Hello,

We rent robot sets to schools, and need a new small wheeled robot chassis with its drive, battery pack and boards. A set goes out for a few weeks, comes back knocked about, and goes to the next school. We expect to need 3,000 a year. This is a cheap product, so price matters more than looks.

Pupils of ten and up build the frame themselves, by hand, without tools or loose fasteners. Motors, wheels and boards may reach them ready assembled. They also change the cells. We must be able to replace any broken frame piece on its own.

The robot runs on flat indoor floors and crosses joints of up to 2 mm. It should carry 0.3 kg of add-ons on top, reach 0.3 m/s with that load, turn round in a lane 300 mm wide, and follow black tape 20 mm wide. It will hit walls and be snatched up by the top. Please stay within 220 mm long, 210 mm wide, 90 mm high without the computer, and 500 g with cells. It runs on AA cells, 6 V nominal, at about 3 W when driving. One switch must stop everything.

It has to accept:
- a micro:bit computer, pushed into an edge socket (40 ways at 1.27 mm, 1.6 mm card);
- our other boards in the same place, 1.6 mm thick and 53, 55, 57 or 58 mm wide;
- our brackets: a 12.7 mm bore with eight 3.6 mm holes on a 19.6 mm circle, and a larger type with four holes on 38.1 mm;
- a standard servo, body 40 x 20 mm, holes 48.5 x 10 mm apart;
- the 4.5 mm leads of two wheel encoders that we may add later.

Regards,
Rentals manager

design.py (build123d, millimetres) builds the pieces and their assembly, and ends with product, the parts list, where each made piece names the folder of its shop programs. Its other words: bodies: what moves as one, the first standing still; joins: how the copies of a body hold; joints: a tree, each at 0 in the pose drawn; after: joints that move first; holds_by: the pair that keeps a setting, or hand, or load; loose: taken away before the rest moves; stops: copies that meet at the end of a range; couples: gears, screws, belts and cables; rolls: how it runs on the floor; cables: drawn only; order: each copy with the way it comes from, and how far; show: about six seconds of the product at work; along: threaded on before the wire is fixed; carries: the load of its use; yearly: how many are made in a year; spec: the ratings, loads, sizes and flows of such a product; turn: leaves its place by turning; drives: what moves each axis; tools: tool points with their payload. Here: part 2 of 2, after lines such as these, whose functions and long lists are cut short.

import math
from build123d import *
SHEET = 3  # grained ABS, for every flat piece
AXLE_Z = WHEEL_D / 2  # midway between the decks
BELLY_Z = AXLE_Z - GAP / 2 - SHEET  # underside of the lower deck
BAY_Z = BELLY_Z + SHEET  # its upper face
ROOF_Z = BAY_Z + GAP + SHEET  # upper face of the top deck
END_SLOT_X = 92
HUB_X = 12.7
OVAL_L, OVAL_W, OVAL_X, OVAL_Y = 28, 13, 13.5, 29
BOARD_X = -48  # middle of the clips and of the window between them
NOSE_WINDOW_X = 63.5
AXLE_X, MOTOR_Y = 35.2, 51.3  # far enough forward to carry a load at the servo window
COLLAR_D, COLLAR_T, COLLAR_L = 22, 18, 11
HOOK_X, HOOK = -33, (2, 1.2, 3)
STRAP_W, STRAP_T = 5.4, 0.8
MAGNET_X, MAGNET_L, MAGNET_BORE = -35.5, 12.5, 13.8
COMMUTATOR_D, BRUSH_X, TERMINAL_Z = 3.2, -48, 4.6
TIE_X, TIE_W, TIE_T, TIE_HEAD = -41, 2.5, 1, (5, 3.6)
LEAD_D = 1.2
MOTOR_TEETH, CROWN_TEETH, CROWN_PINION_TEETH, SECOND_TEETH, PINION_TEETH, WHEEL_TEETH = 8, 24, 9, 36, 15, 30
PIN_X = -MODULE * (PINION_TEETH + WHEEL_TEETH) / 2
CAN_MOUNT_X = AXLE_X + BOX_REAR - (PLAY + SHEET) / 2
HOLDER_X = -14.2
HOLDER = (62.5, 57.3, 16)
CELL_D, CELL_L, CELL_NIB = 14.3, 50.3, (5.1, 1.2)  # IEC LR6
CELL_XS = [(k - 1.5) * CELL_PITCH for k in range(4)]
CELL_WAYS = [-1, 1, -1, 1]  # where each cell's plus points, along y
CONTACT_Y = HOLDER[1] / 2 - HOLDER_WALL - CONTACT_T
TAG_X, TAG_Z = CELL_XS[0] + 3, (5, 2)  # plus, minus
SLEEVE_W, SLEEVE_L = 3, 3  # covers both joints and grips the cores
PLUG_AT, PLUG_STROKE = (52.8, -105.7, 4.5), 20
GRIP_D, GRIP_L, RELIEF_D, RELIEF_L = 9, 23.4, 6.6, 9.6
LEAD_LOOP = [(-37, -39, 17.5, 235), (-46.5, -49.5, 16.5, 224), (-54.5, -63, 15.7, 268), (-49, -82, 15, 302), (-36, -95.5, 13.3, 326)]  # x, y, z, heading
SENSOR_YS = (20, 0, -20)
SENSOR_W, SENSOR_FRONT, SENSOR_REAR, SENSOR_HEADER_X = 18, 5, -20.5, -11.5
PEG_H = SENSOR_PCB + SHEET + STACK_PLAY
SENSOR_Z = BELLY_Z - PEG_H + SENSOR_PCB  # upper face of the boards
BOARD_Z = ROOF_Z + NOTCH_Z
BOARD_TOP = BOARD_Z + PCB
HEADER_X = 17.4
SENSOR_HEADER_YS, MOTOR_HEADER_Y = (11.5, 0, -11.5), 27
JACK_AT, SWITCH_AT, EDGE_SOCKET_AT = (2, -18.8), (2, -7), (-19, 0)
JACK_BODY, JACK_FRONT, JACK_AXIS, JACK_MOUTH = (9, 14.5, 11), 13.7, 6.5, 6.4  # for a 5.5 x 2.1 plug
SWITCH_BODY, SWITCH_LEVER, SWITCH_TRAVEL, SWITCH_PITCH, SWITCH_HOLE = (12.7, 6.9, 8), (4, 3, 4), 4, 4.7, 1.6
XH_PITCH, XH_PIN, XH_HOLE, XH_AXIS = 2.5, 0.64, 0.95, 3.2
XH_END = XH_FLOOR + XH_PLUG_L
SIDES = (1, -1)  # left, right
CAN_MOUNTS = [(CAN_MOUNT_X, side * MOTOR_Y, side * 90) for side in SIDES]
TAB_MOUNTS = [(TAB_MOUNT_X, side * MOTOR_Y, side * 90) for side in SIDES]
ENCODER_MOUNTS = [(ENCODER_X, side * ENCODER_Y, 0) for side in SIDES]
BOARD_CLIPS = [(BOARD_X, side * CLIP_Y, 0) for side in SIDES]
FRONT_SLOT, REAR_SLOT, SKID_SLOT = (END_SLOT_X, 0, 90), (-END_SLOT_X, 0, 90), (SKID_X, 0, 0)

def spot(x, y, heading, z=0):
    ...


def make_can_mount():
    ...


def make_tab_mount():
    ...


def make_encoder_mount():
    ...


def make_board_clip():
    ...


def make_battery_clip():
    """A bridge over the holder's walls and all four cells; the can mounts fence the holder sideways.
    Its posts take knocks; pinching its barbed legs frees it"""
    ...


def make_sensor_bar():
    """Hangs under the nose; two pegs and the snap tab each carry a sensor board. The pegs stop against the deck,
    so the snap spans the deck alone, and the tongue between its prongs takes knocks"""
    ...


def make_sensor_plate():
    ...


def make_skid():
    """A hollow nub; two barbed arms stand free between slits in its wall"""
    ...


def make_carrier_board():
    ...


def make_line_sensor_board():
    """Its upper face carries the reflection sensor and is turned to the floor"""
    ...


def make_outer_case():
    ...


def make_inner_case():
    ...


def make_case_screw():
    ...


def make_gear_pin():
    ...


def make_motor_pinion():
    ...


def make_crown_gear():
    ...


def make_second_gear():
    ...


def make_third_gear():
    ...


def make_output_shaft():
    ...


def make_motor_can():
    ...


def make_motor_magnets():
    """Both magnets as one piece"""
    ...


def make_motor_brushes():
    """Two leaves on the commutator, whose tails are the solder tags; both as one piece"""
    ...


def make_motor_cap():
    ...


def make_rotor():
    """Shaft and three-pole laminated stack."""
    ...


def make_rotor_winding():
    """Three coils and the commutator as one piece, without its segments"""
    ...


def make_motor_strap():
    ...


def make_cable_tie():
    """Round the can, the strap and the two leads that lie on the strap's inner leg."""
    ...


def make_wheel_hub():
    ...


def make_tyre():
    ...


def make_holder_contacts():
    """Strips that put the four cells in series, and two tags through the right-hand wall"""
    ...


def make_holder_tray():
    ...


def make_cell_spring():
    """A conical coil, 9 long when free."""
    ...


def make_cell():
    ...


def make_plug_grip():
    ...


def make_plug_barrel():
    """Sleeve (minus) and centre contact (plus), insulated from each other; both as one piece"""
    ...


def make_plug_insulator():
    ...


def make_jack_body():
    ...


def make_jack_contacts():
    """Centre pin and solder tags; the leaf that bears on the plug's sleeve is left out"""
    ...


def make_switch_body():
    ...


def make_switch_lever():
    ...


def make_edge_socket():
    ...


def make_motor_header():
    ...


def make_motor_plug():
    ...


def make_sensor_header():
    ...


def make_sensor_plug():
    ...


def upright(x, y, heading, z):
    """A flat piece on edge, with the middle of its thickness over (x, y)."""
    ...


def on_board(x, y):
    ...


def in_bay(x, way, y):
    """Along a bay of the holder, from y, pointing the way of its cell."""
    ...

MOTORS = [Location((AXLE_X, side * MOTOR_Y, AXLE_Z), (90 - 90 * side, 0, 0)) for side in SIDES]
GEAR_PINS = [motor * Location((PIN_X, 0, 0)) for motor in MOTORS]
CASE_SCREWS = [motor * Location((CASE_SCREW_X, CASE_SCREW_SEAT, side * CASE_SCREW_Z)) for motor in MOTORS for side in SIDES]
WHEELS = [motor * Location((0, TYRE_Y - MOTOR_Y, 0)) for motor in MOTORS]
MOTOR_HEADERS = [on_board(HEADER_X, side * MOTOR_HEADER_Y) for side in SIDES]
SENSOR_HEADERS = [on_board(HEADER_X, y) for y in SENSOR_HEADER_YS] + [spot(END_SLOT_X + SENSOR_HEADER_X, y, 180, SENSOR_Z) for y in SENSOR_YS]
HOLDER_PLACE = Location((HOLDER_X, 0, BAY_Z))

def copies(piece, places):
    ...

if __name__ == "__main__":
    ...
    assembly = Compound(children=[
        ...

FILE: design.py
        *copies(make_can_mount(), [upright(*at, AXLE_Z) for at in CAN_MOUNTS]),  # Can mount
        *copies(make_tab_mount(), [upright(*at, AXLE_Z) for at in TAB_MOUNTS]),  # Tab mount
        *copies(make_encoder_mount(), [upright(*at, BAY_Z) for at in ENCODER_MOUNTS]),  # Encoder mount
        *copies(make_board_clip(), [upright(*at, ROOF_Z) for at in BOARD_CLIPS]),  # Board clip
        upright(HOLDER_X, 0, 0, BAY_Z) * make_battery_clip(),  # Battery clip-1
        upright(*FRONT_SLOT, BELLY_Z - PEG_H) * Rotation(0, 0, 180) * make_sensor_bar(),  # Sensor bar-1
        Location((END_SLOT_X, 0, SENSOR_Z)) * make_sensor_plate(),  # Sensor plate-1
        spot(*SKID_SLOT) * make_skid(),  # Skid-1
        HOLDER_PLACE * make_holder_tray(),  # Holder tray-1
        HOLDER_PLACE * make_holder_contacts(),  # Holder contacts-1
        *copies(make_cell_spring(), [in_bay(x, way, -CONTACT_Y) for x, way in zip(CELL_XS, CELL_WAYS)]),  # Cell spring
        *copies(make_cell(), [in_bay(x, way, CONTACT_Y - CELL_L) for x, way in zip(CELL_XS, CELL_WAYS)]),  # Cell
        Location(PLUG_AT) * make_plug_grip(),  # Plug grip-1
        Location(PLUG_AT) * make_plug_barrel(),  # Plug barrel-1
        Location(PLUG_AT) * make_plug_insulator(),  # Plug insulator-1
        *copies(make_outer_case(), MOTORS),  # Outer case
        *copies(make_inner_case(), MOTORS),  # Inner case
        *copies(make_case_screw(), CASE_SCREWS),  # Case screw
        *copies(make_gear_pin(), GEAR_PINS),  # Gear pin
        *copies(make_crown_gear(), GEAR_PINS),  # Crown gear
        *copies(make_second_gear(), MOTORS),  # Second gear
        *copies(make_third_gear(), GEAR_PINS),  # Third gear
        *copies(make_output_shaft(), MOTORS),  # Output shaft
        *copies(make_motor_can(), MOTORS),  # Motor can
        *copies(make_motor_magnets(), MOTORS),  # Motor magnets
        *copies(make_motor_cap(), MOTORS),  # Motor cap
        *copies(make_motor_brushes(), MOTORS),  # Motor brushes
        *copies(make_rotor(), MOTORS),  # Rotor
        *copies(make_rotor_winding(), MOTORS),  # Rotor winding
        *copies(make_motor_pinion(), MOTORS),  # Motor pinion
        *copies(make_motor_strap(), MOTORS),  # Motor strap
        *copies(make_cable_tie(), MOTORS),  # Cable tie
        *copies(make_wheel_hub(), WHEELS),  # Wheel hub
        *copies(make_tyre(), WHEELS),  # Tyre
        Location((BOARD_X, 0, BOARD_Z)) * make_carrier_board(),  # Carrier board-1
        on_board(*JACK_AT) * make_jack_body(),  # Jack body-1
        on_board(*JACK_AT) * make_jack_contacts(),  # Jack contacts-1
        on_board(*SWITCH_AT) * make_switch_body(),  # Switch body-1
        on_board(*SWITCH_AT) * make_switch_lever(),  # Switch lever-1
        on_board(*EDGE_SOCKET_AT) * make_edge_socket(),  # Edge socket-1
        *copies(make_line_sensor_board(), [Location((END_SLOT_X, y, SENSOR_Z), (180, 0, 0)) for y in SENSOR_YS]),  # Line sensor board
        *copies(make_motor_header(), MOTOR_HEADERS),  # Motor header
        *copies(make_motor_plug(), MOTOR_HEADERS),  # Motor plug
        *copies(make_sensor_header(), SENSOR_HEADERS),  # Sensor header
        *copies(make_sensor_plug(), SENSOR_HEADERS),  # Sensor plug
    ])

GEARMOTOR = "TT gear motor 1:48 with gearbox, 4.5 V, 140 rpm, 0.8 A stall"
WHEEL = "wheel 65 x 26 for TT gear motor"
BATTERY = "battery holder 4 x AA, 62.5 x 57.3 x 16, 6 V, with strain-relieved leads"
PLUG = "DC barrel plug 5.5 x 2.1, moulded on a twin lead"
JACK = "DC barrel socket 5.5 x 2.1, for boards, 24 V 2.5 A"
SWITCH = "slide switch SPDT, 12.7 x 6.9, 4 mm travel, lever 4, 3 A"
BLACK, WHITE = "black plastic", "white plastic"
FLAT_PIECES = ["Lower deck", "Top deck", "Corner strut", "Can mount", "Tab mount", "Encoder mount", "Board clip", "Battery clip", "Sensor bar", "Sensor plate"]
GEARMOTOR_PIECES = {  # material, finish, grams
    "Outer case": ("ABS", BLACK, 3.3),
    "Inner case": ("ABS", BLACK, 3.1),
    "Case screw": ("steel", "zinc steel", 0.4),
    "Gear pin": ("steel", "steel", 0.4),
    "Crown gear": ("acetal (POM)", WHITE, 0.35),
    "Second gear": ("acetal (POM)", WHITE, 0.75),
    "Third gear": ("acetal (POM)", WHITE, 0.65),
    "Output shaft": ("acetal (POM)", WHITE, 1.5),
    "Motor can": ("steel", "zinc steel", 5.6),
    "Motor magnets": ("ferrite", "dark grey", 4.5),
    "Motor cap": ("PA6", BLACK, 0.8),
    "Motor brushes": ("phosphor bronze", "bronze", 0.1),
    "Rotor": ("steel", "steel", 4.5),
    "Rotor winding": ("copper", "copper", 2.7),
    "Motor pinion": ("acetal (POM)", WHITE, 0.06),
    "Motor strap": ("PC", "clear", 0.35),
}


def bought(name, material, finish, grams, **more):
    return {"bought": name, "material": material, "finish": finish, "grams": grams, **more}


def named(piece, count):
    return [f"{piece}-{k + 1}" for k in range(count)]


def drive_train(side, k, hand):
    """Bodies, hinges and meshes of one gearmotor, from the wheel back to the rotor."""
    axle, pin = [AXLE_X, side * MOTOR_Y, AXLE_Z], [AXLE_X + PIN_X, side * MOTOR_Y, AXLE_Z]
    stages = [  # body, its copies, a point on its axis, the axis
        (f"{hand} wheel", ["Output shaft", "Wheel hub", "Tyre"], axle, [0, 1, 0]),
        (f"{hand} third gear", ["Third gear"], pin, [0, 1, 0]),
        (f"{hand} second gear", ["Second gear"], axle, [0, 1, 0]),
        (f"{hand} crown gear", ["Crown gear"], pin, [0, 1, 0]),
        (f"{hand} rotor", ["Motor pinion", "Rotor", "Rotor winding"], [AXLE_X + MAGNET_X, side * MOTOR_Y, AXLE_Z], [1, 0, 0]),
    ]
    ratios = [-WHEEL_TEETH / PINION_TEETH, -WHEEL_TEETH / PINION_TEETH, -SECOND_TEETH / CROWN_PINION_TEETH, side * CROWN_TEETH / MOTOR_TEETH]
    return {
        "bodies": {body: [f"{piece}-{k}" for piece in pieces] for body, pieces, _, _ in stages},
        "joints": [{"name": body, "type": "hinge", "on": "frame", "moves": body, "at": at, "axis": axis} for body, _, at, axis in stages],
        "couples": [{"follows": fast[0], "drive": slow[0], "ratio": ratio, "between": [f"{fast[1][0]}-{k}", f"{slow[1][0]}-{k}"]} for slow, fast, ratio in zip(stages, stages[1:], ratios)],
        "drive": {"joint": f"{hand} wheel", "by": [f"Motor can-{k}", f"Rotor-{k}"], "rated": 0.02, "peak": 0.068, "speed": 710, "brake": False},  # at 3.8 V: peak at stall, speed unloaded
    }


def motor_group(side, k, hand):
    unit = [f"{piece}-{k}" for piece in GEARMOTOR_PIECES if piece != "Case screw"] + [f"Case screw-{2 * k - 1}", f"Case screw-{2 * k}"]
    return {"group": f"{hand} motor", "steps": [
        {"put": unit},
        {"put": [f"Wheel hub-{k}", f"Tyre-{k}"], "from": [0, side, 0], "travel": 25},  # pressed on with the shaft's other end on an anvil
        {"put": [f"Can mount-{k}"], "from": [-1, 0, 0], "travel": 40},
        {"put": [f"Cable tie-{k}"], "in_place": "tied"},
        {"put": [f"Tab mount-{k}"], "from": [1, 0, 0], "travel": 12},
    ]}


def sensor_group(k):
    return {"group": f"sensor {k}", "steps": [{"put": [f"Line sensor board-{k}"]}, {"put": [f"Sensor header-{k + 3}"], "from": UP, "travel": 10}]}


def wire(finish, points):
    return {"d": LEAD_D, "finish": finish, "through": [["frame", *map(list, point)] for point in points]}


def motor_wire(side, pole):
    """From a brush's tag under the tie, through the mount's notch and the oval, to the board."""
    y, z = side * (MOTOR_Y - COLLAR_T / 2 - STRAP_T - LEAD_D / 2 - 0.1), AXLE_Z + pole * 0.7
    plug_y = side * (MOTOR_HEADER_Y - pole * XH_PITCH / 2)
    return wire("red plastic" if pole > 0 else BLACK, [
        [(AXLE_X + BRUSH_X, side * (MOTOR_Y - COLLAR_T / 2), AXLE_Z + pole * TERMINAL_Z), (0, -side, 0)],
        [(AXLE_X + TIE_X, y, z + pole * 0.4), (1, 0, 0)],
        [(AXLE_X + HOOK_X, y - side * 0.7, z), (1, 0, 0)],
        [(CAN_MOUNT_X + 3, y - side * 0.7, z), (1, 0, 0)],
        [(OVAL_X + 7 - pole, side * (OVAL_Y + 2.5), ROOF_Z - SHEET / 2), UP],
        [(BOARD_X + HEADER_X + XH_END, plug_y, BOARD_TOP + XH_AXIS), (-1, 0, 0)],
    ])


def sensor_wire(y, header_y, pin, finish):
    """From a sensor up through the nose window, then through an oval or the hub's bore, to the board."""
    side, spread = (y > 0) - (y < 0), pin * (LEAD_D + 0.1)
    way_up = (OVAL_X + 3, side * (OVAL_Y - 1.5)) if side else (HUB_X, 0)
    return wire(finish, [
        [(END_SLOT_X + SENSOR_HEADER_X - XH_END, y + pin * XH_PITCH, SENSOR_Z + XH_AXIS), (-1, 0, 0)],
        [(NOSE_WINDOW_X - 15, y + spread, AXLE_Z - 8), (-0.7, 0, 0.7)],
        [(way_up[0], way_up[1] + spread, ROOF_Z - SHEET / 2), (-0.5, 0, 0.87)],
        [(BOARD_X + HEADER_X + XH_END, header_y + pin * XH_PITCH, BOARD_TOP + XH_AXIS), (-1, 0, 0)],
    ])


def battery_wire(pole):
    """One core of the twin lead, from its tag through the holder's sleeve to the plug."""
    lift = (0.5 - pole) * LEAD_D
    core = wire(BLACK, [
        *[[(HOLDER_X + TAG_X, -HOLDER[1] / 2 - out, BAY_Z + TAG_Z[pole]), (0, -1, 0)] for out in (0, SLEEVE_L)],
        *[[(x, y, z + lift), Vector(1, 0, 0).rotate(Axis.Z, heading)] for x, y, z, heading in LEAD_LOOP],
    ])
    core["through"].append(["plug", [PLUG_AT[0] - GRIP_L, PLUG_AT[1], PLUG_AT[2] + lift], [1, 0, 0]])
    return core


def plug_swing():
    """Axis, angle and centre of the one turn that carries the plug from the floor to just before its socket."""
    start = Vector(PLUG_AT)
    way = Vector(BOARD_X + JACK_AT[0], JACK_AT[1] - JACK_FRONT - PLUG_STROKE, BOARD_TOP + JACK_AXIS) - start
    axis = Vector(way.Z, way.Z, -way.X - way.Y).normalized()
    angle = math.acos(-axis.X**2 / (1 - axis.X**2))
    return list(axis), math.degrees(angle) - 360, list(start + way / 2 + axis.cross(way) / (2 * math.tan(angle / 2)))


SWING_AXIS, SWING, SWING_AT = plug_swing()
PLUG_PIECES = ["Plug grip-1", "Plug barrel-1", "Plug insulator-1"]
UP, DOWN = [0, 0, 1], [0, 0, -1]
LEFT, RIGHT = drive_train(1, 1, "left"), drive_train(-1, 2, "right")
DECK_SPACERS = named("Corner strut", 4) + named("Can mount", 2) + named("Tab mount", 2)
ON_CARRIER = ["Edge socket-1", *named("Motor header", 2), *named("Sensor header", 3)]

product = {
    "name": "Two-deck snap-together robot chassis with drive kit",
    "yearly": 3000,
    "pieces": {
        **{name: {"folder": name.lower().replace(" ", "_"), "material": "ABS", "finish": BLACK} for name in FLAT_PIECES},
        "Skid": {"folder": "skid", "material": "acetal (POM)", "finish": BLACK},
        "Carrier board": {"folder": "carrier_board", "material": "FR4", "finish": BLACK},
        "Line sensor board": {"folder": "line_sensor_board", "material": "FR4", "finish": BLACK},
        **{name: bought(GEARMOTOR, *data) for name, data in GEARMOTOR_PIECES.items()},
        "Cable tie": bought("cable tie 2.5 x 100, nylon, 80 N", "PA6", BLACK, 0.3, flexible=True),
        "Wheel hub": bought(WHEEL, "ABS", BLACK, 11),
        "Tyre": bought(WHEEL, "rubber", "black rubber", 20),
        "Holder tray": bought(BATTERY, "PP", BLACK, 10),
        "Holder contacts": bought(BATTERY, "steel", "nickel", 2.6),
        "Cell spring": bought(BATTERY, "spring steel", "nickel", 0.15, flexible=True),
        "Cell": {"bought": "CELL AA", "finish": "dark grey paint", "grams": 23},
        "Plug grip": bought(PLUG, "PVC", BLACK, 1.2),
        "Plug barrel": bought(PLUG, "brass", "nickel", 1.4),
        "Plug insulator": bought(PLUG, "PBT", BLACK, 0.3),
        "Jack body": bought(JACK, "PBT", BLACK, 1.2),
        "Jack contacts": bought(JACK, "brass", "nickel", 0.4),
        "Switch body": bought(SWITCH, "steel", "zinc steel", 1.5),
        "Switch lever": bought(SWITCH, "acetal (POM)", BLACK, 0.3),
        "Edge socket": bought("card edge connector for micro:bit, 40 ways, 1.27 pitch, upright", "PA6", BLACK, 5),
        "Motor header": bought("XH connector header, 2 ways, angled, 3 A", "PA6", BLACK, 0.3),
        "Motor plug": bought("XH connector plug, 2 ways, crimp contacts, 3 A", "PA6", BLACK, 0.2),
        "Sensor header": bought("XH connector header, 3 ways, angled, 3 A", "PA6", BLACK, 0.4),
        "Sensor plug": bought("XH connector plug, 3 ways, crimp contacts, 3 A", "PA6", BLACK, 0.3),
    },
    "bodies": {"frame": ["Lower deck-1"], **LEFT["bodies"], **RIGHT["bodies"], "switch": ["Switch lever-1"], "plug": PLUG_PIECES},
    "joins": [
        *[[copy, deck, "snap"] for copy in DECK_SPACERS for deck in ("Lower deck-1", "Top deck-1")],
        *[[copy, "Lower deck-1", "snap"] for copy in [*named("Encoder mount", 2), "Battery clip-1", "Sensor bar-1", "Skid-1"]],
        *[[clip, other, "snap"] for clip in named("Board clip", 2) for other in ("Top deck-1", "Carrier board-1")],
        *[[copy, "Carrier board-1", "solder"] for copy in [*ON_CARRIER, "Jack body-1", "Switch body-1"]],
        *[[f"Sensor header-{k + 3}", f"Line sensor board-{k}", "solder"] for k in (1, 2, 3)],
        # The lead plugs are keyed, held by their contacts and a small detent, and pull out by hand
        *[[f"{lead} plug-{k + 1}", f"{lead} header-{k + 1}", "press"] for lead, count in (("Motor", 2), ("Sensor", 6)) for k in range(count)],
        *[[f"Wheel hub-{k}", f"Output shaft-{k}", "press"] for k in (1, 2)],  # the flats carry the torque
        *[[f"Cable tie-{k}", f"Motor can-{k}", "tie"] for k in (1, 2)],  # locked by its own ratchet
        *[[spring, "Holder contacts-1", "crimp"] for spring in named("Cell spring", 4)],  # under an eyelet's rolled rim
    ],
    "joints": [
        *LEFT["joints"],
        *RIGHT["joints"],
        # The plug has no joint: it hangs on its lead, and a hand carries it to the socket, whose leaf holds it
        {"name": "plug", "type": "turn-slide", "on": "frame", "moves": "plug", "at": SWING_AT, "axis": [0, 1, 0], "about": SWING_AXIS, "range": {"slide": [0, PLUG_STROKE], "turn": [SWING, 0]}, "after": {"plug.turn": SWING}, "loose": True},
        {"name": "switch", "type": "slide", "on": "frame", "moves": "switch", "at": [BOARD_X + SWITCH_AT[0], SWITCH_AT[1], BOARD_TOP + SWITCH_BODY[2]], "axis": [1, 0, 0], "range": [0, SWITCH_TRAVEL], "holds_by": ["Switch lever-1", "Switch body-1"]},  # by the switch's own detent
    ],
    "stops": [{"joint": "switch", "at": at, "between": ["Switch lever-1", "Switch body-1"]} for at in (0, SWITCH_TRAVEL)],
    "couples": LEFT["couples"] + RIGHT["couples"],
    "drives": [LEFT["drive"], RIGHT["drive"]],
    "rolls": {"along": [1, 0, 0], "wheels": [["left wheel", "Tyre-1"], ["right wheel", "Tyre-2"]]},
    # Battery rail: 4 x AA, 4.8 to 6 V, 2.5 A at most; twin lead, barrel plug, resettable 2 A fuse, switch. The switch stops both drives.
    # Logic rail: 3.3 V, 0.2 A, from a step-down switching regulator that holds down to 3.5 V; it feeds the controller, the edge socket and the sensors.
    # The edge socket takes it through a Schottky diode, so a computer on its own USB lead can't feed the motors past the switch.
    # Left and right motor: 3.8 V, 0.68 A at stall; each on one bridge of a DRV8411 (4 A peak), by two wires. The driver limits each to 0.83 A and brakes by shorting it.
    # The controller reads the battery's voltage and sets the duty to hold the motors at 3.8 V. It softens braking and starts in reverse,
    # and reads both currents to switch off a stalled motor.
    # Three line sensors: 3.3 V, 20 mA each; three analogue inputs, by three wires each.
    "cables": [
        *[battery_wire(pole) for pole in (0, 1)],
        *[motor_wire(side, pole) for side in SIDES for pole in (1, -1)],
        *[sensor_wire(y, header_y, pin, BLACK) for y, header_y in zip(SENSOR_YS, SENSOR_HEADER_YS) for pin in (-1, 0, 1)],
    ],
    "order": [
        {"put": ["Lower deck-1"]},
        motor_group(1, 1, "left"),
        {"put": ["@left motor"], "from": UP, "travel": 30},
        motor_group(-1, 2, "right"),
        {"put": ["@right motor"], "from": UP, "travel": 30},
        {"put": named("Encoder mount", 2), "from": UP, "travel": 45},
        {"put": named("Corner strut", 4), "from": UP, "travel": 30},
        *[sensor_group(k) for k in (1, 2, 3)],
        {"group": "sensors", "steps": [
            {"put": ["Sensor bar-1"]},
            *[{"put": [f"@sensor {k}"], "from": UP, "travel": 20} for k in (1, 2, 3)],
            {"put": ["Sensor plate-1"], "from": UP, "travel": 20},
            {"put": named("Sensor plug", 6)[3:], "from": [-1, 0, 0], "travel": 12},
        ]},
        {"put": ["@sensors"], "from": DOWN, "travel": 20},
        {"put": ["Skid-1"], "from": DOWN, "travel": 15},
        {"put": ["Top deck-1"], "from": UP, "travel": 25},
        {"put": named("Board clip", 2), "from": UP, "travel": 20},
        {"group": "carrier", "steps": [
            {"put": ["Carrier board-1"]},
            {"put": ON_CARRIER, "from": UP, "travel": 15},
            {"put": ["Jack body-1", "Jack contacts-1"], "from": UP, "travel": 15},
            {"put": ["Switch body-1", "Switch lever-1"], "from": UP, "travel": 15},
        ]},
        {"put": ["@carrier"], "from": UP, "travel": 30},
        {"put": named("Motor plug", 2) + named("Sensor plug", 3), "from": [1, 0, 0], "travel": 12},
        {"group": "battery", "steps": [
            {"put": ["Holder tray-1", "Holder contacts-1", *named("Cell spring", 4)]},
            {"put": named("Cell", 4), "from": UP, "travel": 25},
            {"put": ["Battery clip-1"], "from": UP, "travel": 25},
        ]},
        {"put": ["@battery"], "path": [[0, 0, 10], [-130, 0, 0]]},
        # The plug comes moulded on the holder's lead, and is led out between the decks with it
        {"put": PLUG_PIECES, "from": [0, -1, 0], "travel": 20},
    ],
    "show": [
        {"move": {"plug.turn": SWING}, "seconds": 1},
        {"move": {"plug.slide": PLUG_STROKE}, "seconds": 0.4},
        {"move": {"switch": SWITCH_TRAVEL}, "seconds": 0.5},
        {"light": True, "seconds": 0.3},
        {"move": {"roll": 300}, "seconds": 2.5},
        {"move": {"roll": 0}, "seconds": 2.5},
    ],
    "carries": [{"on": ["Top deck-1"], "newtons": 3}],
    "tools": [{"on": "Top deck-1", "at": [HUB_X, 0, ROOF_Z], "payload_kg": 0.3}],
    "spec": {"grams": 450, "volts": 6, "watts": 3},  # the mass is an estimate, from the sheet's area and the bought parts
}
